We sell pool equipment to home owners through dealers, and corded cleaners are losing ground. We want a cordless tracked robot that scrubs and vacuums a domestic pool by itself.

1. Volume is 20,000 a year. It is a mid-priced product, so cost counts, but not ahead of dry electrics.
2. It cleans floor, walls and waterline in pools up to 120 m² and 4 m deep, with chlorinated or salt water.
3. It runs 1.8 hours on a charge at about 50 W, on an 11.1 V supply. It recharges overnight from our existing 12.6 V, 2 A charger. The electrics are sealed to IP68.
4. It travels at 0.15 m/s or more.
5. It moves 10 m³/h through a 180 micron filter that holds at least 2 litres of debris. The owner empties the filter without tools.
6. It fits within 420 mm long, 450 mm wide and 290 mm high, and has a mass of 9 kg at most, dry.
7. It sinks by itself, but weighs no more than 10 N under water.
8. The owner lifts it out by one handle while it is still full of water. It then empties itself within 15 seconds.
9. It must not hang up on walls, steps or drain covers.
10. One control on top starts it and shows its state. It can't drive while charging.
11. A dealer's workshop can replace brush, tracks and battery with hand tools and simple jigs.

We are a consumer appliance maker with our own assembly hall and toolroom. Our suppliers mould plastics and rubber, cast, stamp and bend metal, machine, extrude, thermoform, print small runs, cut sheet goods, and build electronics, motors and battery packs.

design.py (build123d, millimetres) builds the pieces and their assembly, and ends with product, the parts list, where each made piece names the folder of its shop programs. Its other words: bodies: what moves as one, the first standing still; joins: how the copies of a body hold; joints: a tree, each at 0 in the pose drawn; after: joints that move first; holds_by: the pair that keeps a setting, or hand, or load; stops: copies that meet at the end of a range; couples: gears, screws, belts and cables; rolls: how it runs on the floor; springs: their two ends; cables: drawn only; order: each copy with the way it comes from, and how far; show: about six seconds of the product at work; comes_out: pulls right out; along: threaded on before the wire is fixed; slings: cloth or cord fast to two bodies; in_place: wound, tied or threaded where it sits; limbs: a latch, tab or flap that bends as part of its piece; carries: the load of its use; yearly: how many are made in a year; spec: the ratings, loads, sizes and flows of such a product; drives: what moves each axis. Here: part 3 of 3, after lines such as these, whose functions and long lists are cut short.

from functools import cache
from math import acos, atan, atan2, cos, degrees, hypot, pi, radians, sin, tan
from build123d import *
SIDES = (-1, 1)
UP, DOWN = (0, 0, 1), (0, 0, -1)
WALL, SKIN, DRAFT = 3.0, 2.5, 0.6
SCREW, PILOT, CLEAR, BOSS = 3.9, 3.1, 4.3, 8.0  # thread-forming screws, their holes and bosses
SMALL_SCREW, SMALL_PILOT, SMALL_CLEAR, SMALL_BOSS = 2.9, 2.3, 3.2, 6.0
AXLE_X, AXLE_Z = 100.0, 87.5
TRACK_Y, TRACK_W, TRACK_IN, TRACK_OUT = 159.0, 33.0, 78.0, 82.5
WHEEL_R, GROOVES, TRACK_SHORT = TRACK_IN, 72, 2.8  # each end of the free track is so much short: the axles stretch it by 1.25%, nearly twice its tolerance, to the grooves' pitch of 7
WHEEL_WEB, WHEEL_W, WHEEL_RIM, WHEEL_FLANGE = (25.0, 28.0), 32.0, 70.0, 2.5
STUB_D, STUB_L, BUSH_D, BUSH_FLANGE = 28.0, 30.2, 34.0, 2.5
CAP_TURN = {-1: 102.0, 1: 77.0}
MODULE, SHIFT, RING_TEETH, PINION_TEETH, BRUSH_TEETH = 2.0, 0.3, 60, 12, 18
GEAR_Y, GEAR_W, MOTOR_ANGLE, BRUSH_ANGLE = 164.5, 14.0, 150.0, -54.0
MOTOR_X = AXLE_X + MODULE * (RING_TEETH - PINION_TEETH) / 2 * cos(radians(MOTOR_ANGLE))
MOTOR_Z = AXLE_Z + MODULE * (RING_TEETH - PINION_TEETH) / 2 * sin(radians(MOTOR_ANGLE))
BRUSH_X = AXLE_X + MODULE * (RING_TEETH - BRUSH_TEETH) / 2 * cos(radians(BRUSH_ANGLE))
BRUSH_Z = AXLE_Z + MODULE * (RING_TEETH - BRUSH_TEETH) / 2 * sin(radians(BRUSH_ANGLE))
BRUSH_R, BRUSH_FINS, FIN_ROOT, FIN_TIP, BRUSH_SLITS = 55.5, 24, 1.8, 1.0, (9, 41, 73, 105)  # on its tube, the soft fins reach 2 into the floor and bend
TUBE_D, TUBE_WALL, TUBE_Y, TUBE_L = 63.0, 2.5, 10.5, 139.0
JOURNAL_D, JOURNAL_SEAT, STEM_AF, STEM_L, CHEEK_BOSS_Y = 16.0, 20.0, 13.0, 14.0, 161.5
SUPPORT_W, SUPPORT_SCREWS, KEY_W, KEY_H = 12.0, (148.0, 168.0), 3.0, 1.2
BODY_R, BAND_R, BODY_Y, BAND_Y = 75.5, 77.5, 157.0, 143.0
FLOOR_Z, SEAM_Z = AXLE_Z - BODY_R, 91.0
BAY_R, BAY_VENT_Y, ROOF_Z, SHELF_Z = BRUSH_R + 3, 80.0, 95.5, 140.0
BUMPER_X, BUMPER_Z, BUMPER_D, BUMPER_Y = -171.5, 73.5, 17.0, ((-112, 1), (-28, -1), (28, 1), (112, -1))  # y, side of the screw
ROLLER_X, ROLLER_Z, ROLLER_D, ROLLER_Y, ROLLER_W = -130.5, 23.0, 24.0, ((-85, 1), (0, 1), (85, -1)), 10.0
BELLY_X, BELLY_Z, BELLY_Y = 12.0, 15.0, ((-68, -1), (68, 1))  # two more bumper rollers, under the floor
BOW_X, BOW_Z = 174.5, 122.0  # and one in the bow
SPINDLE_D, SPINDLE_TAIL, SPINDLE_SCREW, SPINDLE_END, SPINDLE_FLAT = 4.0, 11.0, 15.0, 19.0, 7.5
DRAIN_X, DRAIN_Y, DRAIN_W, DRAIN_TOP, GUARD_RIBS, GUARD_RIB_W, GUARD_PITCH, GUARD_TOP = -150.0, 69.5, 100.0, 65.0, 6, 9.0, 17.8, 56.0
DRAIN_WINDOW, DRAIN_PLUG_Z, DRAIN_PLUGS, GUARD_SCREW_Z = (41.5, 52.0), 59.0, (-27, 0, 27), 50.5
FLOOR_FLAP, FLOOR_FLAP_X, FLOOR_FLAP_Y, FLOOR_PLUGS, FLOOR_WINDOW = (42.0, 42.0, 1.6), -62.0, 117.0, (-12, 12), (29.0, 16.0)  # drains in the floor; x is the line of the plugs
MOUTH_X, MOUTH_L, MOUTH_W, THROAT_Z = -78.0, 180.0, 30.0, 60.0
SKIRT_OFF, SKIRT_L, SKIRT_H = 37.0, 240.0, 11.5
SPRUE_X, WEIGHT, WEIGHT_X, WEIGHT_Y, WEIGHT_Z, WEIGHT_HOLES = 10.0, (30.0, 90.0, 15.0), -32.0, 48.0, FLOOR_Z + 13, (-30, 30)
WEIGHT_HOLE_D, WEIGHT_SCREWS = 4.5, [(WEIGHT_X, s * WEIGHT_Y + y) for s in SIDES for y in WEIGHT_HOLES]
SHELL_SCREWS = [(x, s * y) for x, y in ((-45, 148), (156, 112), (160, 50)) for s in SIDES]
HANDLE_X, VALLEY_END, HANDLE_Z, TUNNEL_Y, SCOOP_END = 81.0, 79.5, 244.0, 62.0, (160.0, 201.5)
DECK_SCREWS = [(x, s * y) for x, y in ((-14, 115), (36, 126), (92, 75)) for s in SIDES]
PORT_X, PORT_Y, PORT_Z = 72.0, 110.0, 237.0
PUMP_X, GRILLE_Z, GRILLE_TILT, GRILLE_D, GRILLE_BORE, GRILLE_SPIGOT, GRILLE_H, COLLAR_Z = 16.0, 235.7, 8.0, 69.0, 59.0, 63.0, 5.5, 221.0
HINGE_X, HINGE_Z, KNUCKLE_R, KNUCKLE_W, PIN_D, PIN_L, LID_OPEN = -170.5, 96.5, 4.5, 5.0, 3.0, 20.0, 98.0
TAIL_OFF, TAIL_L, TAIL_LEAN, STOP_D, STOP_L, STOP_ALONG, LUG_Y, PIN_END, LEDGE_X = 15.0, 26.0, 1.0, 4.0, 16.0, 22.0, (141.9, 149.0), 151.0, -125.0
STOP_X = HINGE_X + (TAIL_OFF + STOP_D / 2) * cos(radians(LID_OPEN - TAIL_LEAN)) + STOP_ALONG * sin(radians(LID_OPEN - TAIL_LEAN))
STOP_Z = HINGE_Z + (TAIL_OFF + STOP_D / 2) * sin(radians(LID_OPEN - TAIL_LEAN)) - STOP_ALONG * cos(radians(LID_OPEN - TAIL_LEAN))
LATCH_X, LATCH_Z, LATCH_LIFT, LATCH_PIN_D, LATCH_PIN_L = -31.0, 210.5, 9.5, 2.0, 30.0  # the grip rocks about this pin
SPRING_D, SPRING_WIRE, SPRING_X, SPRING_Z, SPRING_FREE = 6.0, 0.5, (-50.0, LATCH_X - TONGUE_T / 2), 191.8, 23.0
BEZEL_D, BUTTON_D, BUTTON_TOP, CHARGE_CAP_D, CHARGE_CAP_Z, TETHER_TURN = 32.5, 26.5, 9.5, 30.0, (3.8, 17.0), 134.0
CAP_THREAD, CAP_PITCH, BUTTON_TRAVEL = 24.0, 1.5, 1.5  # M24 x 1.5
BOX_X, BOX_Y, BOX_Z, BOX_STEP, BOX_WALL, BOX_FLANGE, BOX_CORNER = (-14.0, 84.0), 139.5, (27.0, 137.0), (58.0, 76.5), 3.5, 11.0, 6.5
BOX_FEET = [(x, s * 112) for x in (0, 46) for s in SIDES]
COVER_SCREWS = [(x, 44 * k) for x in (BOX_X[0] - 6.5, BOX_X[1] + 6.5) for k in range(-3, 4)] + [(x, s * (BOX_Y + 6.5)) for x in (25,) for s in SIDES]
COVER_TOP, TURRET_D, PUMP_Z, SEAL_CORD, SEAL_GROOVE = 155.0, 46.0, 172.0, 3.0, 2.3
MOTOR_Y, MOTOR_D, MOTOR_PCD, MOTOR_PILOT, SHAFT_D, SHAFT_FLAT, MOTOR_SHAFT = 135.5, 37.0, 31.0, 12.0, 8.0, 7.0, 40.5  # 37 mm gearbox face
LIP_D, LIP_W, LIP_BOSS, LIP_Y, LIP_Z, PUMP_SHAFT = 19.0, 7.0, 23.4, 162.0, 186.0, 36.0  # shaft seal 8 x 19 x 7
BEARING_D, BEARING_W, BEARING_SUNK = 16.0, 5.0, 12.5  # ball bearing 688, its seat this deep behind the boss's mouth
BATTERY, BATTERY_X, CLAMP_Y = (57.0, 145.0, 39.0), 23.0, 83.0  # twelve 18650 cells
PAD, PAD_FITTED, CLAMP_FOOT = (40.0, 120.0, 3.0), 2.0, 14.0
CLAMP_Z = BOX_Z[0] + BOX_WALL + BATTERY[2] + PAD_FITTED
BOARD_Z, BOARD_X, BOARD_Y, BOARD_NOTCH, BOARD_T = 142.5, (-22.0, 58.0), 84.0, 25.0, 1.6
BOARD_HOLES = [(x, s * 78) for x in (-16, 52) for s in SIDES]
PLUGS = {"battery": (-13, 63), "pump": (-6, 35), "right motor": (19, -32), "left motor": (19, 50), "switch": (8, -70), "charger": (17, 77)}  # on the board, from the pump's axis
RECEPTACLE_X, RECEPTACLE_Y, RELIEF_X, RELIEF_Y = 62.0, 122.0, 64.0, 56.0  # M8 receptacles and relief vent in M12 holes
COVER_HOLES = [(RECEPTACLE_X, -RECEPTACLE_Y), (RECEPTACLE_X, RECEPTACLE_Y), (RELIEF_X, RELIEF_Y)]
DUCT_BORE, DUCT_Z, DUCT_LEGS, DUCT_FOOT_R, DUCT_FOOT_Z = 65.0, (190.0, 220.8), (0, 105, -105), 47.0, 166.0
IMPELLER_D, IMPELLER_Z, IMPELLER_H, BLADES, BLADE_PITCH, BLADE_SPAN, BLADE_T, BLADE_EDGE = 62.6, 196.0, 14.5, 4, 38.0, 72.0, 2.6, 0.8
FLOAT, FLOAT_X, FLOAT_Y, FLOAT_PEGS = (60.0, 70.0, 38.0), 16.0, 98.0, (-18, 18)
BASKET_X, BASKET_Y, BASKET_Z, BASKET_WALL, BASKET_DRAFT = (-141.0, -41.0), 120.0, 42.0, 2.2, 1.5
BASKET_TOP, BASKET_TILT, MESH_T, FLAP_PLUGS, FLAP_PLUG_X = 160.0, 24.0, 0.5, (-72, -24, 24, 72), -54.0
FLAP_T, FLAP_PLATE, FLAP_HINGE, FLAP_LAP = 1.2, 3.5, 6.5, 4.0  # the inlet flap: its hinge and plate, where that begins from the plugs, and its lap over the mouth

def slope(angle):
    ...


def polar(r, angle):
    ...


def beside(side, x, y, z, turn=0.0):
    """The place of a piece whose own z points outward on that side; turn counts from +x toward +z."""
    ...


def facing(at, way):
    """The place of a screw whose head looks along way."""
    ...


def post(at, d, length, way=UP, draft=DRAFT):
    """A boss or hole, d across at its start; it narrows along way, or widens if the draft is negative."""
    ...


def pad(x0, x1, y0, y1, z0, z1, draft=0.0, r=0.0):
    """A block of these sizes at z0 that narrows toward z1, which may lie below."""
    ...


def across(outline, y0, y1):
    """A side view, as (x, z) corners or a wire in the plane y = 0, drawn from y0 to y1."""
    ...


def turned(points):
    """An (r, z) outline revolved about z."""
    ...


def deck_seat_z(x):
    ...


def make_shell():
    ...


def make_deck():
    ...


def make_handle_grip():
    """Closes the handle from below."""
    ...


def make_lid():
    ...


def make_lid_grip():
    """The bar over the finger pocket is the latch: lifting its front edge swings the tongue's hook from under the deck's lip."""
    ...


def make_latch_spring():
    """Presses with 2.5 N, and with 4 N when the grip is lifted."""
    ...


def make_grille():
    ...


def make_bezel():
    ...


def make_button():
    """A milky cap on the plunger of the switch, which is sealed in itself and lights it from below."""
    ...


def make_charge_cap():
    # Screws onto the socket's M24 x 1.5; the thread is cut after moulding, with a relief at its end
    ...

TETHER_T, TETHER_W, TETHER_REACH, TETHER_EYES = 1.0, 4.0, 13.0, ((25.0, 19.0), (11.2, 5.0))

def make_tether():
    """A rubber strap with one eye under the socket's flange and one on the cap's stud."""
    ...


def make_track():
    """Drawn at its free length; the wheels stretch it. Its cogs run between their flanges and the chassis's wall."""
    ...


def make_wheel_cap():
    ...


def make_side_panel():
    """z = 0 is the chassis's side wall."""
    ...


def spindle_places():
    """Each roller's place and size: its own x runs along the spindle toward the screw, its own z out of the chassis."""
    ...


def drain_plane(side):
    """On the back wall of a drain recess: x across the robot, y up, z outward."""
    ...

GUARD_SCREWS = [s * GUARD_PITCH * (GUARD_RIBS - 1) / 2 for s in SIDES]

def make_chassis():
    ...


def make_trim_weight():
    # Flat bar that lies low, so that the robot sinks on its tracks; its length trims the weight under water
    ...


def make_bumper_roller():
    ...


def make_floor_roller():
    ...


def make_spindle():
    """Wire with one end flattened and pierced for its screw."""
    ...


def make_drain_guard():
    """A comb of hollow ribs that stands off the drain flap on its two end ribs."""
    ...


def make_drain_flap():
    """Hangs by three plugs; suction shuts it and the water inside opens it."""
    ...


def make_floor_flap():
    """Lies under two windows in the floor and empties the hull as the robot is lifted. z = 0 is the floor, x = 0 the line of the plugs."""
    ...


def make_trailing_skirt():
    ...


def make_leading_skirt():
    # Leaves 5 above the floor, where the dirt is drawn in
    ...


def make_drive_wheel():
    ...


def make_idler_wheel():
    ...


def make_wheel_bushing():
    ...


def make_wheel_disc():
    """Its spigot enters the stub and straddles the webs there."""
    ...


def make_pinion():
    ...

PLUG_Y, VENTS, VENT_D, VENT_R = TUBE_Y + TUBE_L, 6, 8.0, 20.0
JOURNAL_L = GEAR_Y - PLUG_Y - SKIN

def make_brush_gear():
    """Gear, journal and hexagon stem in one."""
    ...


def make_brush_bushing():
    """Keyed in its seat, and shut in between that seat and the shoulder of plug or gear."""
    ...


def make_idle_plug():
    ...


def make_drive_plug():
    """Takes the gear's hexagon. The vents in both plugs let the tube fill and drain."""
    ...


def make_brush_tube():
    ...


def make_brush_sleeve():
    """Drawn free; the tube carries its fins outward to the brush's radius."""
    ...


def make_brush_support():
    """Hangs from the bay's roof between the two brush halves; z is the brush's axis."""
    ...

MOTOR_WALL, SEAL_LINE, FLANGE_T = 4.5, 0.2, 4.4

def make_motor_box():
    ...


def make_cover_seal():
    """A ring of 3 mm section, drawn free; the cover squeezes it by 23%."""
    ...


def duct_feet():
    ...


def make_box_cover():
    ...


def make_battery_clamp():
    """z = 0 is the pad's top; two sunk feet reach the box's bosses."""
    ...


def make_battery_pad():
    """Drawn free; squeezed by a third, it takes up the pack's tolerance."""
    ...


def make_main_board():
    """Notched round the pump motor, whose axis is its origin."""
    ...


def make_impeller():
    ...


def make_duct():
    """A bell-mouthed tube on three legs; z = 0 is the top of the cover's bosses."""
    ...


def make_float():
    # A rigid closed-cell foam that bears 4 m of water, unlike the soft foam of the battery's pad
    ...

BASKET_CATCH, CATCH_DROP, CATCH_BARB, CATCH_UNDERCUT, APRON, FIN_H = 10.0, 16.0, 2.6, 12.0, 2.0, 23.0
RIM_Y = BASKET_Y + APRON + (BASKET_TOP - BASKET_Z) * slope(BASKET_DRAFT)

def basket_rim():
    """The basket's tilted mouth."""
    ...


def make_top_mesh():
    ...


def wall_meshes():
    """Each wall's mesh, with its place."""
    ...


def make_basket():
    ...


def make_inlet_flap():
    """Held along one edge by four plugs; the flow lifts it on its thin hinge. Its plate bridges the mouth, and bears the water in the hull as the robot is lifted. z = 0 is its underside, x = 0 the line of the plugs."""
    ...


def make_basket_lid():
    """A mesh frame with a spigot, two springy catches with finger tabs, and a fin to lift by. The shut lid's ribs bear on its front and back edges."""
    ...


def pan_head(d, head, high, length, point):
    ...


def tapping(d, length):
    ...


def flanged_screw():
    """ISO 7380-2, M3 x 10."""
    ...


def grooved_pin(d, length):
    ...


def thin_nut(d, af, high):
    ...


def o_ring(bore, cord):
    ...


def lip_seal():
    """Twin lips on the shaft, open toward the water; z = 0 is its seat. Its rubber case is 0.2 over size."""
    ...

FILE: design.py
def motor_case(steps):
    """A can of (diameter, length) steps behind its face at z = 0, with the pilot and four M3 holes."""
    with BuildPart() as case:
        z = 0
        for d, length in steps:
            add(post((0, 0, z), d, length, DOWN, 0))
            z -= length
        add(post((0, 0, 0), MOTOR_PILOT, 3, draft=0))
        add([post((0, 0, 3), SHAFT_D + 0.06, 23, DOWN, 0)] + [post((*polar(MOTOR_PCD / 2, 45 + 90 * k), 0), 3, 7, DOWN, 0) for k in range(4)], mode=Mode.SUBTRACT)
    return case.part


def motor_shaft(length):
    """With a 20 degree cone at its end and a ramp out of its flat, which lead the seal's lips on."""
    r, flat, start = SHAFT_D / 2, SHAFT_FLAT - SHAFT_D / 2, length - 12
    with BuildPart() as shaft:
        add(turned([(0, -19.9), (r, -19.9), (r, length - 2), (r - 2 * slope(20), length), (2, length), (2, length - 10), (0, length - 10)]))
        add(across([(flat, length + 1), (flat, start), (r + 0.1, start - 2.2), (r + 0.1, length + 1)], -r, r), mode=Mode.SUBTRACT)
    return shaft.part


def bearing_ring(bore, outside):
    return turned([(bore / 2, 0), (outside / 2, 0), (outside / 2, BEARING_W), (bore / 2, BEARING_W)])


GEARMOTOR, PUMP_MOTOR = [(MOTOR_D, 31), (35.8, 57), (30, 10)], [(42, 54), (36, 6)]


def receptacle():
    """Potted, and put through the cover from inside: M12 x 1.5 for its nut, M8 x 1 inside for the plug. z = 0 is on its flange."""
    with BuildPart() as body:
        add(turned([(0, -6), (4, -6), (4, -3), (6, -3), (6, 12), (4, 12), (4, 5), (0, 5)]))
        add(thin_nut(8, 17, 3).moved(Pos(0, 0, -3)))
    return body.part


def lead_plug():
    """Moulded on its lead; z = 0 is the receptacle's mouth."""
    return turned([(0, -6.5), (4, -6.5), (4, 0), (5, 0), (5, 8), (4.5, 8), (4.5, 17), (2.8, 24), (0, 24)])


def relief_vent():
    """M12 x 1.5; z = 0 is under its head."""
    with BuildPart() as body:
        add(turned([(3, -10), (6, -10), (6, 0), (7.5, 0), (7.5, 7), (6.5, 8), (0, 8), (0, 3), (3, 3)]))
        add(thin_nut(8, 17, 3))
    return body.part


def charge_socket():
    """M16 x 1 through the deck, M24 x 1.5 for the cap, with an O-ring's groove in its face; z = 0 is under its flange."""
    with BuildPart() as socket:
        add(turned([(0, -24), (5, -24), (6.5, -16), (8, -16), (8, -TETHER_T), (9.4, -TETHER_T), (9.4, 0), (13, 0), (13, 2.4), (12, 2.4), (12, 13.5), (11, 13.5), (11, 12), (8.4, 12), (8.4, 13.5), (6.5, 13.5), (6.5, 3), (0, 3)]))
        add([post((x, 0, 3), 2, 7, draft=0) for x in (-2.6, 2.6)] + [pad(-1, 1, 5.4, 7, 3, 12)])
    return socket.part


def switch_body():
    """M16 x 1; z = 0 is under its flange."""
    return turned([(0, -27), (5, -27), (7, -18), (8, -18), (8, 0), (9, 0), (9, 1.5), (5.05, 1.5), (5.05, -5 - BUTTON_TRAVEL), (0, -5 - BUTTON_TRAVEL)])


if __name__ == "__main__":
    screw, long_screw, small_screw = tapping(SCREW, 13), tapping(SCREW, 16), tapping(SMALL_SCREW, 9.5)
    motor_screw, shaft_screw, washer = flanged_screw(), pan_head(4, 8, 3.1, 10, False), turned([(2.15, 0), (4, 0), (4, 0.5), (2.15, 0.5)])
    gearmotor, drive_shaft, seal, screw_ring = motor_case(GEARMOTOR), motor_shaft(MOTOR_SHAFT), lip_seal(), o_ring(3, 1)
    cover_nut, panel_nut, cover_washer = thin_nut(12, 18, 6), thin_nut(16, 24, 8), turned([(6, 0), (8.5, 0), (8.5, 0.8), (6, 0.8)])
    pump, port, switch = Pos(PUMP_X, 0, PUMP_Z), Pos(PORT_X, PORT_Y, PORT_Z), Pos(PORT_X, -PORT_Y, PORT_Z)
    faces = [beside(s, MOTOR_X, MOTOR_Y, MOTOR_Z) for s in SIDES] + [pump]
    heads = [face * Pos(*polar(MOTOR_PCD / 2, 45 + 90 * k), MOTOR_WALL) for face in faces for k in range(4)]
    ends = [beside(s, MOTOR_X, GEAR_Y + GEAR_W, MOTOR_Z) for s in SIDES] + [Pos(PUMP_X, 0, IMPELLER_Z + IMPELLER_H)]
    hubs = [beside(s, e * AXLE_X, BODY_Y, AXLE_Z) for s in SIDES for e in SIDES]
    brush = lambda s, y: beside(s, BRUSH_X, y, BRUSH_Z, BRUSH_ANGLE)
    inlets = [Pos(x, y, COVER_TOP - WALL - 0.8) for x, y in COVER_HOLES[:2]]
    bearings = [beside(s, MOTOR_X, LIP_Y - BEARING_SUNK, MOTOR_Z) for s in SIDES]
    battery_top, meshes = BOX_Z[0] + BOX_WALL + BATTERY[2], wall_meshes()
    assembly = Compound(children=[
        Pos() * make_chassis(),  # Chassis-1
        Pos() * make_shell(),  # Shell-1
        Pos() * make_deck(),  # Deck-1
        Pos() * make_handle_grip(),  # Handle grip-1
        Pos() * make_lid(),  # Lid-1
        Pos() * make_lid_grip(),  # Lid grip-1
        beside(1, LATCH_X, -LATCH_PIN_L / 2, LATCH_Z) * grooved_pin(LATCH_PIN_D, LATCH_PIN_L),  # Latch pin-1
        Pos(SPRING_X[0], 0, SPRING_Z) * Rot(0, 90, 0) * make_latch_spring(),  # Latch spring-1
        *[beside(s, HINGE_X, PIN_END - PIN_L, HINGE_Z) * grooved_pin(PIN_D, PIN_L) for s in SIDES],  # Hinge pin
        *[beside(s, STOP_X, PIN_END - STOP_L, STOP_Z) * grooved_pin(STOP_D, STOP_L) for s in SIDES],  # Stop pin
        Pos(PUMP_X, 0, GRILLE_Z) * make_grille(),  # Grille-1
        switch * make_bezel(),  # Bezel-1
        switch * make_button(),  # Button-1
        switch * Pos(0, 0, 1.5) * switch_body(),  # Switch-1
        switch * Pos(0, 0, -3.5) * post((0, 0, 0), 10, 11, draft=0),  # Switch plunger-1
        port * Pos(0, 0, TETHER_T) * charge_socket(),  # Charge socket-1
        port * Pos(0, 0, TETHER_T + 12.75) * o_ring(17, 2),  # Cap O-ring-1
        port * make_charge_cap(),  # Charge cap-1
        port * Rot(0, 0, TETHER_TURN) * make_tether(),  # Tether-1
        *[at * Pos(0, 0, -WALL - 8) * panel_nut for at in (switch, port)],  # Panel nut
        *[beside(s, 0, TRACK_Y, AXLE_Z) * make_track() for s in SIDES],  # Track
        *[beside(s, AXLE_X, TRACK_Y, AXLE_Z) * make_drive_wheel() for s in SIDES],  # Drive wheel

        *[beside(s, -AXLE_X, TRACK_Y, AXLE_Z, 180 / GROOVES) * make_idler_wheel() for s in SIDES],  # Idler wheel
        *[at * make_wheel_bushing() for at in hubs],  # Wheel bushing
        *[at * Pos(0, 0, STUB_L + 0.1) * make_wheel_disc() for at in hubs],  # Wheel disc
        *[at * Pos(0, 0, STUB_L + 0.1 + WALL) * long_screw for at in hubs],  # Wheel screw
        *[beside(s, e * AXLE_X, TRACK_Y + WHEEL_W, AXLE_Z, CAP_TURN[e]) * make_wheel_cap() for s in SIDES for e in SIDES],  # Wheel cap
        *[beside(s, 0, BODY_Y, AXLE_Z) * make_side_panel() for s in SIDES],  # Side panel
        *[at * Rot(0, 90, 0) * make_bumper_roller() for at, d in spindle_places() if d == BUMPER_D],  # Bumper roller
        *[at * Rot(0, 90, 0) * make_floor_roller() for at, d in spindle_places() if d == ROLLER_D],  # Floor roller
        *[at * make_spindle() for at, _ in spindle_places()],  # Spindle
        *[at * Pos(SPINDLE_SCREW, 0, 0.2 * SPINDLE_D) * small_screw for at, _ in spindle_places()],  # Spindle screw
        *[drain_plane(s) * make_drain_guard() for s in SIDES],  # Drain guard
        *[drain_plane(s) * make_drain_flap() for s in SIDES],  # Drain flap
        *[Pos(FLOOR_FLAP_X, s * FLOOR_FLAP_Y, FLOOR_Z) * make_floor_flap() for s in SIDES],  # Floor flap
        *[drain_plane(s) * facing((x, GUARD_SCREW_Z, -WALL - 0.2), DOWN) * tapping(SMALL_SCREW, 13) for s in SIDES for x in GUARD_SCREWS],  # Guard screw
        Pos(MOUTH_X - SKIRT_OFF, 0, FLOOR_Z) * make_trailing_skirt(),  # Trailing skirt-1
        Pos(MOUTH_X + SKIRT_OFF, 0, FLOOR_Z) * Rot(0, 0, 180) * make_leading_skirt(),  # Leading skirt-1
        *[Pos(WEIGHT_X, s * WEIGHT_Y, WEIGHT_Z) * make_trim_weight() for s in SIDES],  # Trim weight
        *[Pos(x, y, WEIGHT_Z + WEIGHT[2]) * tapping(SCREW, 25) for x, y in WEIGHT_SCREWS],  # Weight screw
        *[facing((x, y, SHELF_Z - WALL), DOWN) * long_screw for x, y in SHELL_SCREWS],  # Shell screw
        *[facing((x, y, deck_seat_z(x) - SKIN), DOWN) * screw for x, y in DECK_SCREWS],  # Deck screw
        *[brush(s, TUBE_Y) * make_brush_tube() for s in SIDES],  # Brush tube
        *[beside(s, BRUSH_X, TUBE_Y, BRUSH_Z, 180 / BRUSH_FINS - 90) * make_brush_sleeve() for s in SIDES],  # Brush sleeve
        *[brush(s, TUBE_Y) * Rot(180, 0, 0) * make_idle_plug() for s in SIDES],  # Idle plug
        *[brush(s, PLUG_Y) * make_drive_plug() for s in SIDES],  # Drive plug
        *[brush(s, GEAR_Y) * make_brush_gear() for s in SIDES],  # Brush gear
        *[brush(s, GEAR_Y - JOURNAL_L - STEM_L + SKIN) * screw for s in SIDES],  # Brush screw
        *[beside(s, BRUSH_X, y, BRUSH_Z, 90) * make_brush_bushing() for y in (SUPPORT_W / 2, CHEEK_BOSS_Y) for s in SIDES],  # Brush bushing
        beside(-1, BRUSH_X, 0, BRUSH_Z) * make_brush_support(),  # Brush support-1
        *[facing((x, 0, ROOF_Z - WALL - 0.1), DOWN) * screw for x in SUPPORT_SCREWS],  # Support screw
        Pos() * make_motor_box(),  # Motor box-1
        Pos(0, 0, BOX_Z[1] - SEAL_GROOVE) * make_cover_seal(),  # Cover seal-1
        Pos() * make_box_cover(),  # Box cover-1
        *[Pos(x, y, BOX_Z[1] + BOX_WALL) * long_screw for x, y in COVER_SCREWS],  # Cover screw
        *[facing((x, y, FLOOR_Z), DOWN) * screw for x, y in BOX_FEET],  # Box screw
        Pos(BATTERY_X, 0, battery_top) * pad(-BATTERY[0] / 2, BATTERY[0] / 2, -BATTERY[1] / 2, BATTERY[1] / 2, -BATTERY[2], 0, 0, 4),  # Battery-1
        Pos(BATTERY_X, 0, CLAMP_Z - PAD[2]) * make_battery_pad(),  # Battery pad-1
        Pos(BATTERY_X, 0, CLAMP_Z) * make_battery_clamp(),  # Battery clamp-1
        *[Pos(BATTERY_X, s * CLAMP_Y, CLAMP_Z - CLAMP_FOOT + SKIN) * screw for s in SIDES],  # Clamp screw
        Pos(BATTERY_X, 0, CLAMP_Z + SKIN) * pad(-9.5, 9.5, -32, 32, 0, 10, 15, 5),  # Desiccant-1
        *[face * gearmotor for face in faces[:2]],  # Gearmotor
        *[face * Rot(0, 0, -s * MOTOR_ANGLE) * drive_shaft for s, face in zip(SIDES, faces)],  # Gearmotor shaft
        *[at * bearing_ring(11, BEARING_D) for at in bearings],  # Bearing outer ring
        *[at * bearing_ring(SHAFT_D, 10.6) for at in bearings],  # Bearing inner ring
        *[beside(s, MOTOR_X, GEAR_Y, MOTOR_Z, MOTOR_ANGLE) * make_pinion() for s in SIDES],  # Pinion
        pump * motor_case(PUMP_MOTOR),  # Pump motor-1
        pump * motor_shaft(PUMP_SHAFT),  # Pump shaft-1
        Pos(PUMP_X, 0, IMPELLER_Z) * make_impeller(),  # Impeller-1
        *[at * seal for at in [beside(s, MOTOR_X, LIP_Y - LIP_W, MOTOR_Z) for s in SIDES] + [Pos(PUMP_X, 0, LIP_Z - LIP_W)]],  # Shaft seal
        *[at * motor_screw for at in heads],  # Motor screw
        *[at * Pos(0, 0, -0.4) * screw_ring for at in heads],  # Screw O-ring
        *[at * washer for at in ends],  # Shaft washer
        *[at * Pos(0, 0, 0.5) * shaft_screw for at in ends],  # Shaft screw
        Pos(PUMP_X, 0, BOARD_Z) * Rot(180, 0, 0) * make_main_board(),  # Main board-1
        *[facing((PUMP_X + x, y, BOARD_Z - BOARD_T), DOWN) * small_screw for x, y in BOARD_HOLES],  # Board screw
        inlets[0] * receptacle(),  # Button receptacle-1
        inlets[1] * receptacle(),  # Port receptacle-1
        Pos(RELIEF_X, RELIEF_Y, COVER_TOP + 0.8) * relief_vent(),  # Relief vent-1
        *[at * cover_washer for at in inlets + [Pos(RELIEF_X, RELIEF_Y, COVER_TOP)]],  # Sealing washer
        *[Pos(x, y, z) * cover_nut for (x, y), z in zip(COVER_HOLES, (COVER_TOP, COVER_TOP, COVER_TOP - WALL - 6))],  # Cover nut
        inlets[0] * Pos(0, 0, 12) * lead_plug(),  # Button plug-1
        inlets[1] * Pos(0, 0, 12) * lead_plug(),  # Port plug-1
        Pos(PUMP_X, 0, DUCT_FOOT_Z) * make_duct(),  # Duct-1
        *[Pos(x, y, DUCT_FOOT_Z + SKIN) * screw for x, y in duct_feet()],  # Duct screw
        *[Pos(FLOAT_X, s * FLOAT_Y, COVER_TOP) * make_float() for s in SIDES],  # Float
        Pos() * make_basket(),  # Basket-1
        meshes[0][0] * meshes[0][1],  # Front mesh-1
        meshes[1][0] * meshes[1][1],  # Back mesh-1
        *[at * cloth for at, cloth in meshes[2:]],  # End mesh
        Pos(FLAP_PLUG_X, 0, THROAT_Z + BASKET_WALL) * make_inlet_flap(),  # Inlet flap-1
        basket_rim().location * make_basket_lid(),  # Basket lid-1
        basket_rim().location * make_top_mesh(),  # Top mesh-1
    ])


# ---------------------------------------------------------------- the product
def made(name, material, finish, **more):
    return {name: {"folder": name.lower().replace(" ", "_"), "material": material, "finish": finish, **more}}


def fastener(name, size, **more):
    return {name: {"bought": size, "material": "stainless steel 316", "finish": "stainless steel", **more}}


def thread(male, d, pitch, z0, z1, x=0.0, y=0.0):
    return {"male": male, "d": d, "pitch": pitch, "from": [x, y, z0], "to": [x, y, z1]}


def copies(name, *numbers):
    return [f"{name}-{k}" for k in (range(1, numbers[0] + 1) if len(numbers) == 1 else numbers)]


def put(names, way=UP, travel=40):
    return {"put": [names] if isinstance(names, str) else names, "from": list(way), "travel": travel}


def first(*names):
    return {"put": list(names)}


def hinge(name, at, axis, on="frame", **more):
    return {"name": name, "type": "hinge", "on": on, "moves": name, "at": list(at), "axis": list(axis), **more}


def lead(d, *points):
    return {"d": d, "finish": "black rubber", "through": [["frame", list(at), list(way)] for at, way in points]}


NAVY, BLUE, PALE, GREY, SMOKE, BLACK, WHITE = (f"#{c} plastic" for c in ("1d1d4e", "6588bc", "c9c7cd", "77767c", "161618", "26262a", "eeeeea"))
HANDS = [(1, -1, "right"), (2, 1, "left")]  # copy number, side, name
ACROSS, FORWARD, BACKWARD = (0, 1, 0), (1, 0, 0), (-1, 0, 0)
BASKET_UP, WALL_CLOTHS = tuple(basket_rim().z_dir), [("Front mesh-1", 180), ("Back mesh-1", 0), ("End mesh-1", 90), ("End mesh-2", 270)]
FACE_THREADS = [thread(False, 3, 0.5, 0, -7, *polar(MOTOR_PCD / 2, 45 + 90 * k)) for k in range(4)]
DRIVE_UNIT, PUMP_UNIT = "DC gear motor 37 mm 9 V 12 W 120 rpm 0.5 N m with Hall encoder, 8 x 40 D shaft with lead-ins to order", "brushless DC motor 42 mm 12 V 40 W 2800 rpm with built-in commutation, two wires and two ball bearings, 8 x 36 D shaft with lead-ins to order"
SWITCH_UNIT = "latching push switch 16 mm IP68 24 V 2 A, lit red and green, with potted lead"
ROLLERS = copies("Bumper roller", 4) + copies("Floor roller", 3) + copies("Bumper roller", 5, 6, 7)  # by spindle
board_at = lambda x, y, z=0: (PUMP_X + x, y, BOARD_Z - BOARD_T - z)


def roller_steps(k, name, way):
    return [{"group": f"roller {k}", "steps": [first(f"Spindle-{k}"), put(name, (0, -way, 0), 25)]}]


def brush_steps(k, s):
    # The sleeve is floated on with compressed air and grips by its stretch
    out = (0, s, 0)
    return [{"group": f"brush {k}", "steps": [first(f"Brush tube-{k}"), put(f"Brush sleeve-{k}", out, 150), put(f"Idle plug-{k}", (0, -s, 0), 20), put(f"Drive plug-{k}", out, 30)]}]


def side_steps(k, s):
    # Both wheels are set into the track, and drawn apart to their axles' distance in a jig
    out, pair = (0, s, 0), (2 * k - 1, 2 * k)
    return [put(f"Hinge pin-{k}", out, 60), put(f"Brush bushing-{k + 2}", out), put(f"Brush gear-{k}", out, 50), put(f"Brush screw-{k}", out, 60),
            put(f"Pinion-{k}", out), put(f"Shaft washer-{k}", out), put(f"Shaft screw-{k}", out), put(copies("Wheel bushing", *pair), out),
            {"group": f"track {k}", "steps": [first(f"Track-{k}"), put([f"Drive wheel-{k}", f"Idler wheel-{k}"], out)]}, put(f"@track {k}", out, 50),
            put(copies("Wheel disc", *pair), out), put(copies("Wheel screw", *pair), out), put(copies("Wheel cap", *pair), out), put(f"Side panel-{k}", out, 70)]


def motor_steps(k, out):
    four = range(4 * k - 3, 4 * k + 1)
    bearing = [put([f"Bearing outer ring-{k}", f"Bearing inner ring-{k}"], out, 40)] if k < 3 else []
    return [put(copies("Screw O-ring", *four), out, 45), put(copies("Motor screw", *four), out, 45), *bearing, put(f"Shaft seal-{k}", out, 40)]


def motor_lead(s, x, y):
    """From a gearmotor's back to its plug, by a loop along the box."""
    return lead(3.5, ((MOTOR_X - 15, s * 43, MOTOR_Z), BACKWARD), ((30, s * 50, 102), (-0.35, s * 0.65, -0.7)), ((29, s * 72, 88), (0, s, 0)), ((29, s * 115, 88), (0, s, 0)), ((29, s * 128.5, 101.5), UP), ((29, s * 115, 115), (0, -s, 0)),
                (board_at(x - 2, y + s * 20, 26), (0.15, -s, 0)), (board_at(x, y + s * 6, 11), UP), (board_at(x, y + s * 6), UP))


def top_leads(s, drop, x, y):
    """From the button or the port by a loop in the bow to its plug, and from the receptacle to the board."""
    at = lambda z: (RECEPTACLE_X, s * RECEPTACLE_Y, COVER_TOP + z)
    return [lead(3.5, ((PORT_X, s * PORT_Y, PORT_Z - drop), DOWN), ((90, s * 102, 196), FORWARD), ((118, s * 100, 190), (1, 0, -0.6)), ((140, s * 100, 150), DOWN), ((121, s * 108, 131), BACKWARD),
                 ((102, s * (RECEPTACLE_Y - 4), 150), UP), ((100, s * RECEPTACLE_Y, 183), UP), ((79, s * RECEPTACLE_Y, 204), BACKWARD), (at(32.2), DOWN)),
            lead(2.4, (at(-9.8), DOWN), ((RECEPTACLE_X - 10, s * (RECEPTACLE_Y - 2), 136), (-1, -s * 0.3, -0.1)), ((PUMP_X + 9, s * 108, 127), (-0.4, -s, -0.35)), (board_at(x - 2, y + s * 11, 20), (0.1, -s, 0)), (board_at(x, y, 10), UP), (board_at(x, y), UP))]


product = {
    "name": "Cordless tracked pool cleaner",
    "yearly": 20000,
    "pieces": {
        **made("Chassis", "ABS", GREY), **made("Shell", "ABS", NAVY), **made("Deck", "ABS", BLUE), **made("Handle grip", "ABS", BLUE),
        **made("Lid", "PC", SMOKE), **made("Lid grip", "PC", SMOKE), **made("Grille", "ABS", BLUE), **made("Bezel", "ABS", BLUE), **made("Button", "PC", PALE), **made("Latch spring", "stainless steel 304", "stainless steel"),
        **made("Charge cap", "PC", "clear", threads=[thread(False, CAP_THREAD, CAP_PITCH, CHARGE_CAP_Z[0], CHARGE_CAP_Z[1] - 3)]), **made("Tether", "silicone", PALE),
        **made("Track", "rubber EPDM", PALE), **made("Drive wheel", "acetal (POM)", BLACK), **made("Idler wheel", "acetal (POM)", BLACK), **made("Wheel bushing", "HDPE", WHITE),
        **made("Wheel disc", "ABS", BLACK), **made("Wheel cap", "ABS", BLUE), **made("Side panel", "ABS", BLUE), **made("Pinion", "acetal (POM)", WHITE), **made("Brush gear", "acetal (POM)", WHITE),
        **made("Bumper roller", "acetal (POM)", GREY), **made("Floor roller", "acetal (POM)", GREY), **made("Spindle", "stainless steel 316", "stainless steel"),
        **made("Trim weight", "stainless steel 316", "stainless steel"), **made("Drain guard", "ABS", GREY), **made("Drain flap", "rubber EPDM", BLACK), **made("Floor flap", "rubber EPDM", BLACK),
        **made("Trailing skirt", "rubber EPDM", "#4b4b52 plastic"), **made("Leading skirt", "rubber EPDM", "#4b4b52 plastic"), **made("Battery pad", "foam", BLACK),
        **made("Brush tube", "ABS", WHITE), **made("Brush sleeve", "rubber EPDM", "#5a5a60 plastic"), **made("Idle plug", "ABS", WHITE), **made("Drive plug", "ABS", WHITE),
        **made("Brush bushing", "HDPE", WHITE), **made("Brush support", "ABS", GREY),
        **made("Motor box", "PP-GF30", BLACK), **made("Box cover", "PP-GF30", BLACK), **made("Cover seal", "silicone", "#c8502a plastic"), **made("Battery clamp", "ABS V0", BLACK),
        **made("Main board", "FR4", "green"), **made("Impeller", "PP-GF30", PALE), **made("Duct", "PP-GF30", BLACK), **made("Float", "foam", WHITE),
        **made("Basket", "PP", "#d8d860 plastic"), **made("Basket lid", "PP", "#d8d860 plastic"), **made("Inlet flap", "silicone", WHITE),
        **made("Front mesh", "fabric", WHITE), **made("Back mesh", "fabric", WHITE), **made("End mesh", "fabric", WHITE), **made("Top mesh", "fabric", WHITE),
        "Gearmotor": {"bought": DRIVE_UNIT, "finish": "zinc steel", "grams": 370, "threads": FACE_THREADS},
        "Gearmotor shaft": {"bought": DRIVE_UNIT, "material": "stainless steel 316", "finish": "stainless steel", "grams": 22, "threads": [thread(False, 4, 0.7, MOTOR_SHAFT, MOTOR_SHAFT - 10)]},
        "Pump motor": {"bought": PUMP_UNIT, "finish": "aluminium", "grams": 380, "threads": FACE_THREADS},
        "Pump shaft": {"bought": PUMP_UNIT, "material": "stainless steel 316", "finish": "stainless steel", "grams": 20, "threads": [thread(False, 4, 0.7, PUMP_SHAFT, PUMP_SHAFT - 10)]},
        "Battery": {"bought": "lithium-ion battery pack 3S4P 18650 11.1 V 10400 mAh with protection board, thermistor and XT30 plug", "finish": "#2f6fd0 plastic", "grams": 620},
        "Desiccant": {"bought": "self-adhesive silica gel sachet 10 g", "finish": "#c9a36a plastic", "grams": 10},
        "Shaft seal": {"bought": "twin-lip shaft seal 8x19x7 NBR with stainless spring", "material": "rubber NBR", "finish": "black rubber", "grams": 3},
        "Switch": {"bought": SWITCH_UNIT, "finish": BLACK, "grams": 12, "threads": [thread(True, 16, 1, 0, -18)]},
        "Switch plunger": {"bought": SWITCH_UNIT, "finish": BLACK, "grams": 1},
        "Charge socket": {"bought": "keyed two-pin charging socket IP68 24 V 5 A with potted lead", "finish": PALE, "grams": 18, "threads": [thread(True, 16, 1, -TETHER_T, -16), thread(True, CAP_THREAD, CAP_PITCH, 13.5, 2.4)]},
        **{f"{name} receptacle": {"bought": f"rear-mounting M8 receptacle, {pins} pins, IP68 30 V 4 A, potted, with lead and keyed plug", "finish": BLACK, "grams": 10,
                                  "threads": [thread(True, 12, 1.5, 12, 0), thread(False, 8, 1, 12, 5)]} for name, pins in (("Button", 4), ("Port", 3))},
        **{f"{name} plug": {"bought": f"M8 plug, {pins} pins, IP68, moulded on the lead", "finish": BLACK, "grams": 5, "threads": [thread(True, 8, 1, 0, -6.5)]} for name, pins in (("Button", 4), ("Port", 3))},
        "Relief vent": {"bought": "one-way pressure relief vent M12 x 1.5, IP68, opens outward at 0.3 bar", "finish": BLACK, "grams": 5, "threads": [thread(True, 12, 1.5, 0, -10)]},
        "Bearing outer ring": {"bought": "BEARING 688"}, "Bearing inner ring": {"bought": "BEARING 688"},
        "Sealing washer": {"bought": "flat sealing washer 12x17x1 EPDM", "material": "rubber EPDM", "finish": "black rubber", "grams": 0.2},
        "Cap O-ring": {"bought": "ORING 17x2", "material": "rubber EPDM"}, "Screw O-ring": {"bought": "ORING 3x1", "material": "rubber EPDM"},
        **fastener("Hinge pin", "half-length grooved pin 3 x 20, ISO 8745", grams=1.1), **fastener("Stop pin", "half-length grooved pin 4 x 16, ISO 8745", grams=1.6),
        **fastener("Panel nut", "ISO4035 M16x1"), **fastener("Cover nut", "ISO4035 M12x1.5"), **fastener("Latch pin", "coiled spring pin 2 x 30, light duty, ISO 8751", grams=0.4),
        **fastener("Motor screw", "flanged button-head screw M3 x 10 with locking patch", grams=0.9, threads=[thread(True, 3, 0.5, 0, -10)]),
        **fastener("Shaft screw", "pan-head screw M4 x 10 with locking patch", grams=2, threads=[thread(True, 4, 0.7, 0, -10)]), **fastener("Shaft washer", "toothed lock washer 4.3 x 8, DIN 6797", grams=0.1),
        **fastener("Wheel screw", "TAPPING 3.9x16"), **fastener("Shell screw", "TAPPING 3.9x16"), **fastener("Cover screw", "TAPPING 3.9x16"),
        **fastener("Deck screw", "TAPPING 3.9x13"), **fastener("Brush screw", "TAPPING 3.9x13"), **fastener("Support screw", "TAPPING 3.9x13"), **fastener("Box screw", "TAPPING 3.9x13"),
        **fastener("Weight screw", "TAPPING 3.9x25"), **fastener("Clamp screw", "TAPPING 3.9x13"), **fastener("Duct screw", "TAPPING 3.9x13"),
        **fastener("Spindle screw", "TAPPING 2.9x9.5"), **fastener("Board screw", "TAPPING 2.9x9.5"), **fastener("Guard screw", "TAPPING 2.9x13"),
    },
    "bodies": {
        "frame": ["Chassis-1"],
        **{f"{hand} drive wheel": [f"Drive wheel-{k}", f"Wheel cap-{2 * k}"] for k, _, hand in HANDS},
        **{f"{hand} idler wheel": [f"Idler wheel-{k}", f"Wheel cap-{2 * k - 1}"] for k, _, hand in HANDS},
        **{f"{hand} pinion": [f"{name}-{k}" for name in ("Gearmotor shaft", "Bearing inner ring", "Pinion", "Shaft washer", "Shaft screw")] for k, _, hand in HANDS},
        **{f"{hand} brush": [f"{name}-{k}" for name in ("Brush tube", "Brush sleeve", "Idle plug", "Drive plug", "Brush gear", "Brush screw")] for k, _, hand in HANDS},
        "impeller": ["Pump shaft-1", "Impeller-1", "Shaft washer-3", "Shaft screw-3"],
        "lid": ["Lid-1", "Latch spring-1"],
        "latch": ["Lid grip-1", "Latch pin-1"],
        "button": ["Switch plunger-1", "Button-1"],
        "basket": ["Basket-1", "Front mesh-1", "Back mesh-1", *copies("End mesh", 2), "Inlet flap-1"],
        "basket lid": ["Basket lid-1", "Top mesh-1"],
        "charge cap": ["Charge cap-1"],
        **{f"bumper roller {k}": [f"Bumper roller-{k}"] for k in range(1, 8)},
        **{f"floor roller {k}": [f"Floor roller-{k}"] for k in range(1, 4)},
    },
    # The weld is ultrasonic. Flaps and skirts hold by barbed rubber plugs, and the brush's sleeves by their stretch
    "joins": [
        ["Handle grip-1", "Deck-1", "weld"], ["Latch pin-1", "Lid grip-1", "press"], ["Grille-1", "Deck-1", "snap"], ["Button-1", "Switch plunger-1", "glue"], ["Trailing skirt-1", "Chassis-1", "snap"], ["Leading skirt-1", "Chassis-1", "snap"], ["Battery pad-1", "Battery clamp-1", "glue"], ["Desiccant-1", "Battery clamp-1", "glue"],
        ["Shaft seal-3", "Box cover-1", "press"], ["Inlet flap-1", "Basket-1", "snap"], ["Top mesh-1", "Basket lid-1", "overmould"],
        *([cloth, "Basket-1", "overmould"] for cloth, _ in WALL_CLOTHS),
        *(join for k, _, _ in HANDS for join in (
            [f"Wheel cap-{2 * k}", f"Drive wheel-{k}", "snap"], [f"Wheel cap-{2 * k - 1}", f"Idler wheel-{k}", "snap"], [f"Side panel-{k}", "Chassis-1", "snap"], [f"Hinge pin-{k}", "Chassis-1", "press"], [f"Stop pin-{k}", "Chassis-1", "press"],
            [f"Drain flap-{k}", "Chassis-1", "snap"], [f"Floor flap-{k}", "Chassis-1", "snap"], [f"Shaft seal-{k}", "Motor box-1", "press"], [f"Bearing outer ring-{k}", "Motor box-1", "press"], [f"Float-{k}", "Box cover-1", "press"],
            [f"Brush sleeve-{k}", f"Brush tube-{k}", "press"], [f"Idle plug-{k}", f"Brush tube-{k}", "glue"], [f"Drive plug-{k}", f"Brush tube-{k}", "glue"])),
    ],
    "joints": [
        *(hinge(f"{hand} {name}", (x, s * GEAR_Y, z), ACROSS) for _, s, hand in HANDS
          for name, x, z in (("drive wheel", AXLE_X, AXLE_Z), ("idler wheel", -AXLE_X, AXLE_Z), ("pinion", MOTOR_X, MOTOR_Z), ("brush", BRUSH_X, BRUSH_Z))),
        hinge("impeller", (PUMP_X, 0, IMPELLER_Z), UP),
        hinge("lid", (HINGE_X, 0, HINGE_Z), (0, -1, 0), range=[0, LID_OPEN], after={"latch": LATCH_LIFT}, holds_by=["Lid grip-1", "Deck-1"]),
        hinge("latch", (LATCH_X, 0, LATCH_Z), ACROSS, on="lid", range=[0, LATCH_LIFT]),
        {"name": "basket", "type": "slide", "on": "frame", "moves": "basket", "at": [MOUTH_X, 0, THROAT_Z], "axis": list(UP), "range": [0, 200], "after": {"latch": LATCH_LIFT, "lid": LID_OPEN}, "comes_out": True, "holds_by": "hand"},  # guided by the chassis's ribs, then free in the hand
        {"name": "basket lid", "type": "slide", "on": "basket", "moves": "basket lid", "at": list(basket_rim().origin), "axis": list(BASKET_UP), "range": [0, 40], "comes_out": True,
         "after": {"latch": LATCH_LIFT, "lid": LID_OPEN, "basket": 200, "right hook": 11, "left hook": 11}, "holds_by": ["Basket lid-1", "Basket-1"]},
        {"name": "charge cap", "type": "screw", "on": "frame", "moves": "charge cap", "at": [PORT_X, PORT_Y, PORT_Z], "axis": list(UP), "pitch": CAP_PITCH, "range": [0, 2600], "comes_out": True},
        {"name": "button", "type": "slide", "on": "frame", "moves": "button", "at": [PORT_X, -PORT_Y, PORT_Z], "axis": list(DOWN), "range": [0, BUTTON_TRAVEL], "holds_by": ["Switch plunger-1", "Switch-1"]},
        *(hinge(f"bumper roller {k}", (BUMPER_X, y, BUMPER_Z), ACROSS) for k, (y, _) in enumerate(BUMPER_Y, 1)),
        *(hinge(f"bumper roller {k}", (BELLY_X, y, BELLY_Z), ACROSS) for k, (y, _) in enumerate(BELLY_Y, 5)),
        hinge("bumper roller 7", (BOW_X, 0, BOW_Z), ACROSS),
        *(hinge(f"floor roller {k}", (ROLLER_X, y, ROLLER_Z), ACROSS) for k, (y, _) in enumerate(ROLLER_Y, 1)),
    ],
    "limbs": [*({"name": f"{hand} hook", "of": "Basket lid-1", "box": [[-BASKET_CATCH - 0.1, s * (RIM_Y + 0.2) - 3, -CATCH_DROP - 10], [BASKET_CATCH + 0.1, s * (RIM_Y + 0.2) + 3, -0.1]],
                 "at": list(basket_rim().from_local_coords((0, s * (RIM_Y + 1.6), 0))), "axis": list(basket_rim().x_dir * s), "range": [0, 11]} for _, s, hand in HANDS),
              {"name": "inlet flap", "of": "Inlet flap-1", "box": [[-50, -MOUTH_L, -0.5], [-6, MOUTH_L, FLAP_PLATE + 0.5]], "at": [FLAP_PLUG_X - 6, 0, THROAT_Z + BASKET_WALL + FLAP_T / 2], "axis": list(ACROSS), "range": [0, 60]},
              *({"name": f"{hand} drain flap", "of": f"Drain flap-{k}", "box": [[-DRAIN_W, 30, -0.5], [DRAIN_W, DRAIN_PLUG_Z - 4, 2]], "at": [DRAIN_X - 0.6, s * DRAIN_Y, DRAIN_PLUG_Z - 4], "axis": list(ACROSS), "range": [0, 20]} for k, s, hand in HANDS),
              *({"name": f"{hand} floor flap", "of": f"Floor flap-{k}", "box": [[-50, -30, -2], [-4, 30, 0.5]], "at": [FLOOR_FLAP_X - 4, s * FLOOR_FLAP_Y, FLOOR_Z - FLOOR_FLAP[2] / 2], "axis": [0, -1, 0], "range": [0, 18]} for k, s, hand in HANDS)],
    "stops": [{"joint": "lid", "at": LID_OPEN, "between": ["Lid-1", "Stop pin-1"]}, {"joint": "lid", "at": 0, "between": ["Lid-1", "Shell-1"]}, {"joint": "basket", "at": 0, "between": ["Basket-1", "Chassis-1"]},
              *({"joint": "latch", "at": at, "between": ["Lid grip-1", "Lid-1"]} for at in (0, LATCH_LIFT))],
    "springs": [{"copy": "Latch spring-1", "from": ["lid", [SPRING_X[0], 0, SPRING_Z]], "to": ["latch", [SPRING_X[1], 0, SPRING_Z]]}],
    "slings": [["Tether-1", "frame", "charge cap"]],  # both its eyes are free to turn
    "couples": [couple for k, _, hand in HANDS for couple in (
        {"follows": f"{hand} pinion", "drive": f"{hand} drive wheel", "ratio": RING_TEETH / PINION_TEETH, "between": [f"Pinion-{k}", f"Drive wheel-{k}"]},
        {"follows": f"{hand} brush", "drive": f"{hand} drive wheel", "ratio": RING_TEETH / BRUSH_TEETH, "between": [f"Brush gear-{k}", f"Drive wheel-{k}"]},
        {"follows": f"{hand} idler wheel", "drive": f"{hand} drive wheel", "between": [f"Idler wheel-{k}", f"Drive wheel-{k}"], "belt": f"Track-{k}"})],
    "drives": [*({"joint": f"{hand} drive wheel", "by": [f"Gearmotor-{k}", f"Gearmotor shaft-{k}"], "rated": 2.2, "peak": 5, "speed": 130} for k, _, hand in HANDS),
               {"joint": "impeller", "by": ["Pump motor-1", "Pump shaft-1"], "rated": 0.1, "peak": 0.15, "speed": 15600}],
    "rolls": {"along": list(FORWARD), "wheels": [[f"{hand} drive wheel", f"Track-{k}"] for k, _, hand in HANDS]},

    # Pack rail: 11.1 V (9 to 12.6) from the battery on J1, through the 10 A fuse and the main transistor; 4.5 A running, at most 8.7 A with both tracks stalled. Its XT30 plug fits no other socket; its thermistor, in the same sleeve, goes to J8.
    # Logic rail: 3.3 V, 20 mA from pack or port, for the controller, the gyroscope with accelerometer and the button's light; under 0.1 mA asleep. Encoder rail: 3.3 V, 20 mA from the pack rail.
    # Right and left gearmotor: wound for 9 V, so that the encoder can hold their speed until the pack is nearly empty, at about 9.3 V; 0.7 A running from the pack, 0.9 A in the winding, limited to 2.8 A by their DRV8871 bridges; a six-core lead each for motor and encoder, on J4 and J5.
    # Pump: 3.1 A through its low-side transistor and shunt, which also senses water; two-core lead on J3.
    # Button: four-core lead on J6. Its contact lies in series with the controller's hold on the main transistor, so that either cuts all three drives; its light shows the state through the cap.
    # Port: 12.6 V, 2 A on J2, through a diode and a transistor, which the controller turns off at the end of the charge and outside 0 to 45 C; it locks the drives out.
    # The leads of battery and gearmotors have 150 to spare, so that the cover lies beside the box to be plugged in; those of button and port 200, for the top.
    "cables": [
        lead(4, ((BATTERY_X - 25, -20, BOX_Z[0] + BOX_WALL + BATTERY[2]), UP), ((-2, -5, 85), ACROSS), ((-1, 114, 85), ACROSS), ((-1, 128.5, 99.5), UP), ((-1, 114, 114), (0, -1, 0)),
             (board_at(PLUGS["battery"][0], PLUGS["battery"][1] + 14, 27), (0, -1, 0)), (board_at(*PLUGS["battery"], 13), UP), (board_at(*PLUGS["battery"]), UP)),
        lead(4, ((PUMP_X - 4, 0, PUMP_Z - 60), DOWN), ((PUMP_X - 5, 17.5, PUMP_Z - 77), ACROSS), (board_at(*PLUGS["pump"], 29), UP), (board_at(*PLUGS["pump"]), UP)),
        *(motor_lead(s, *PLUGS[f"{hand} motor"]) for _, s, hand in HANDS),
        *top_leads(-1, 25.5, *PLUGS["switch"]), *top_leads(1, 23, *PLUGS["charger"]),
    ],
    # The motor unit is shut and leak-tested on its own, by a vacuum drawn through the relief vent. The plugs of button and port pass the deck's holes and nuts,
    # and are screwed into their receptacles while the top stands beside the chassis; each is listed here apart from its lead
    "order": [
        {"group": "cover", "steps": [first("Box cover-1"), put(["Pump motor-1", "Pump shaft-1"], DOWN, 90), *motor_steps(3, UP), put(copies("Sealing washer", 2), DOWN), put(["Button receptacle-1", "Port receptacle-1"], DOWN),
                                     put(copies("Cover nut", 2)), put("Sealing washer-3"), put("Relief vent-1"), put("Cover nut-3", DOWN), put("Main board-1", DOWN), put(copies("Board screw", 4), DOWN)]},
        {"group": "clamp", "steps": [first("Battery clamp-1"), put("Battery pad-1", DOWN)]},
        {"group": "motor unit", "steps": [
            first("Motor box-1"), put("Battery-1", UP, 120), put("@clamp", UP, 100), put(copies("Clamp screw", 2), UP, 100), put("Desiccant-1", UP, 120),
            *(step for k, s, _ in HANDS for step in ({"put": [f"Gearmotor-{k}", f"Gearmotor shaft-{k}"], "path": [[0, -s * 44, 0], [0, 0, 60]]}, *motor_steps(k, (0, s, 0)))),
            put("Cover seal-1"), put("@cover", UP, 50), put(copies("Cover screw", len(COVER_SCREWS))), put("Impeller-1"), put("Shaft washer-3"), put("Shaft screw-3"),
            put("Duct-1", UP, 60), put(copies("Duct screw", 3), UP, 70), put(copies("Float", 2))]},
        {"group": "deck", "steps": [first("Deck-1"), put("Handle grip-1", DOWN, 50), put("Grille-1"), put("Bezel-1"), put(["Switch-1", "Switch plunger-1"], UP, 50), put("Button-1"),
                                    {"put": ["Tether-1"], "in_place": "threaded"},  # laid on straight, and curled over onto the cap's stud last
                                    put("Charge socket-1", UP, 50), put(copies("Panel nut", 2), DOWN), put("Cap O-ring-1"), put("Charge cap-1")]},
        *(step for k, (_, way) in enumerate(BUMPER_Y + ROLLER_Y + BELLY_Y + ((0, 1),), 1) for step in roller_steps(k, ROLLERS[k - 1], way)),
        {"group": "lid", "steps": [first("Lid-1"), put("Latch spring-1", FORWARD), put("Lid grip-1", FORWARD), put("Latch pin-1", ACROSS)]},
        # The lid lies latched in the shell's rebate until it is pinned to the chassis.
        {"group": "top", "steps": [first("Shell-1"), put("@roller 10", FORWARD), put("Spindle screw-10", FORWARD), put("@lid", UP, 110), put("@deck", UP, 60), put(copies("Deck screw", 6), DOWN, 140)]},
        # The cloths are laid into the moulds and come out in their frames
        {"group": "basket lid", "steps": [first("Top mesh-1"), put("Basket lid-1", BASKET_UP)]},
        {"group": "basket", "steps": [first("Basket-1"), *({"put": [cloth], "path": [[*polar(-8, turn), 0], [0, 0, 150]]} for cloth, turn in WALL_CLOTHS),
                                       put("Inlet flap-1", UP, 140), put("@basket lid", BASKET_UP)]},
        *(step for k, s, _ in HANDS for step in brush_steps(k, s)),
        {"group": "brushes", "steps": [first("Brush support-1"), *(step for k, s, _ in HANDS for step in (put(f"Brush bushing-{k}", (0, s, 0)), put(f"@brush {k}", (0, s, 0))))]},
        # The guards' inner screws take an offset driver. In service, the driver for the shell's four front screws pushes the brush's fins aside, and the hinge pins are pulled inward with the lid open.
        first("Chassis-1"), *(put(f"Stop pin-{k}", (0, s, 0), 60) for k, s, _ in HANDS), put(copies("Drain flap", 2), BACKWARD), put(copies("Drain guard", 2), BACKWARD), put(copies("Guard screw", 4), FORWARD, 20), put(["Trailing skirt-1", "Leading skirt-1", *copies("Floor flap", 2)], DOWN),
        *(put(f"@roller {k}", BACKWARD if k < 5 else DOWN) for k in range(1, 10)), put(copies("Spindle screw", 4), BACKWARD), put(copies("Spindle screw", 5, 6, 7, 8, 9), DOWN),
        put(copies("Trim weight", 2), UP, 130), put(copies("Weight screw", 4), UP, 130), put("@motor unit", UP, 150), put(copies("Box screw", 4), DOWN), put("@basket", UP, 200),
        put(["Button plug-1", "Port plug-1"]), put("@top", UP, 150), put(copies("Shell screw", 6), DOWN, 150), put("@brushes", DOWN, 115), put(copies("Support screw", 2), DOWN, 100),
        *(step for k, s, _ in HANDS for step in side_steps(k, s)),
    ],
    "carries": [{"on": ["Basket-1"], "newtons": 20}],
    "show": [{"move": {"button": BUTTON_TRAVEL}, "seconds": 0.3}, {"move": {"inlet flap": 60, "impeller": 720}, "seconds": 0.4},
             {"move": {"roll": 400, "impeller": 4320}, "seconds": 2.2, "steady": True}, {"move": {"button": 0, "inlet flap": 0}, "seconds": 0.3},
             {"move": {"latch": LATCH_LIFT}, "seconds": 0.2}, {"move": {"lid": LID_OPEN}, "seconds": 1.2}, {"move": {"basket": 170}, "seconds": 1.2}],
    # At 21.7 rpm of the wheels the tracks run 0.183 m/s and the brush 72 rpm.
    # The bore is that of one of the grille's 13 openings, which have 22 cm2 together
    # The deck's 380 N is the handle's proof load, twice the full robot's weight. The box's 0.4 bar is water that presses from outside
    "spec": {"grams": 8000, "volts": 11.1, "watts": 50, "ip": 68, "run_hours": 1.8, "size": [375, 409, 257],
             "flows": [{"of": "water", "bar": 0.02, "in": [MOUTH_X, 0, FLOOR_Z + 2], "out": [PUMP_X, 13, GRILLE_Z - 2], "open": {"inlet flap": 60}, "bore": 8}],
             "loads": [{"on": "Deck-1", "newtons": 380, "way": list(UP), "at": [HANDLE_X + 10, 0, HANDLE_Z]}, {"in": "Motor box-1", "bar": 0.4}]},
}
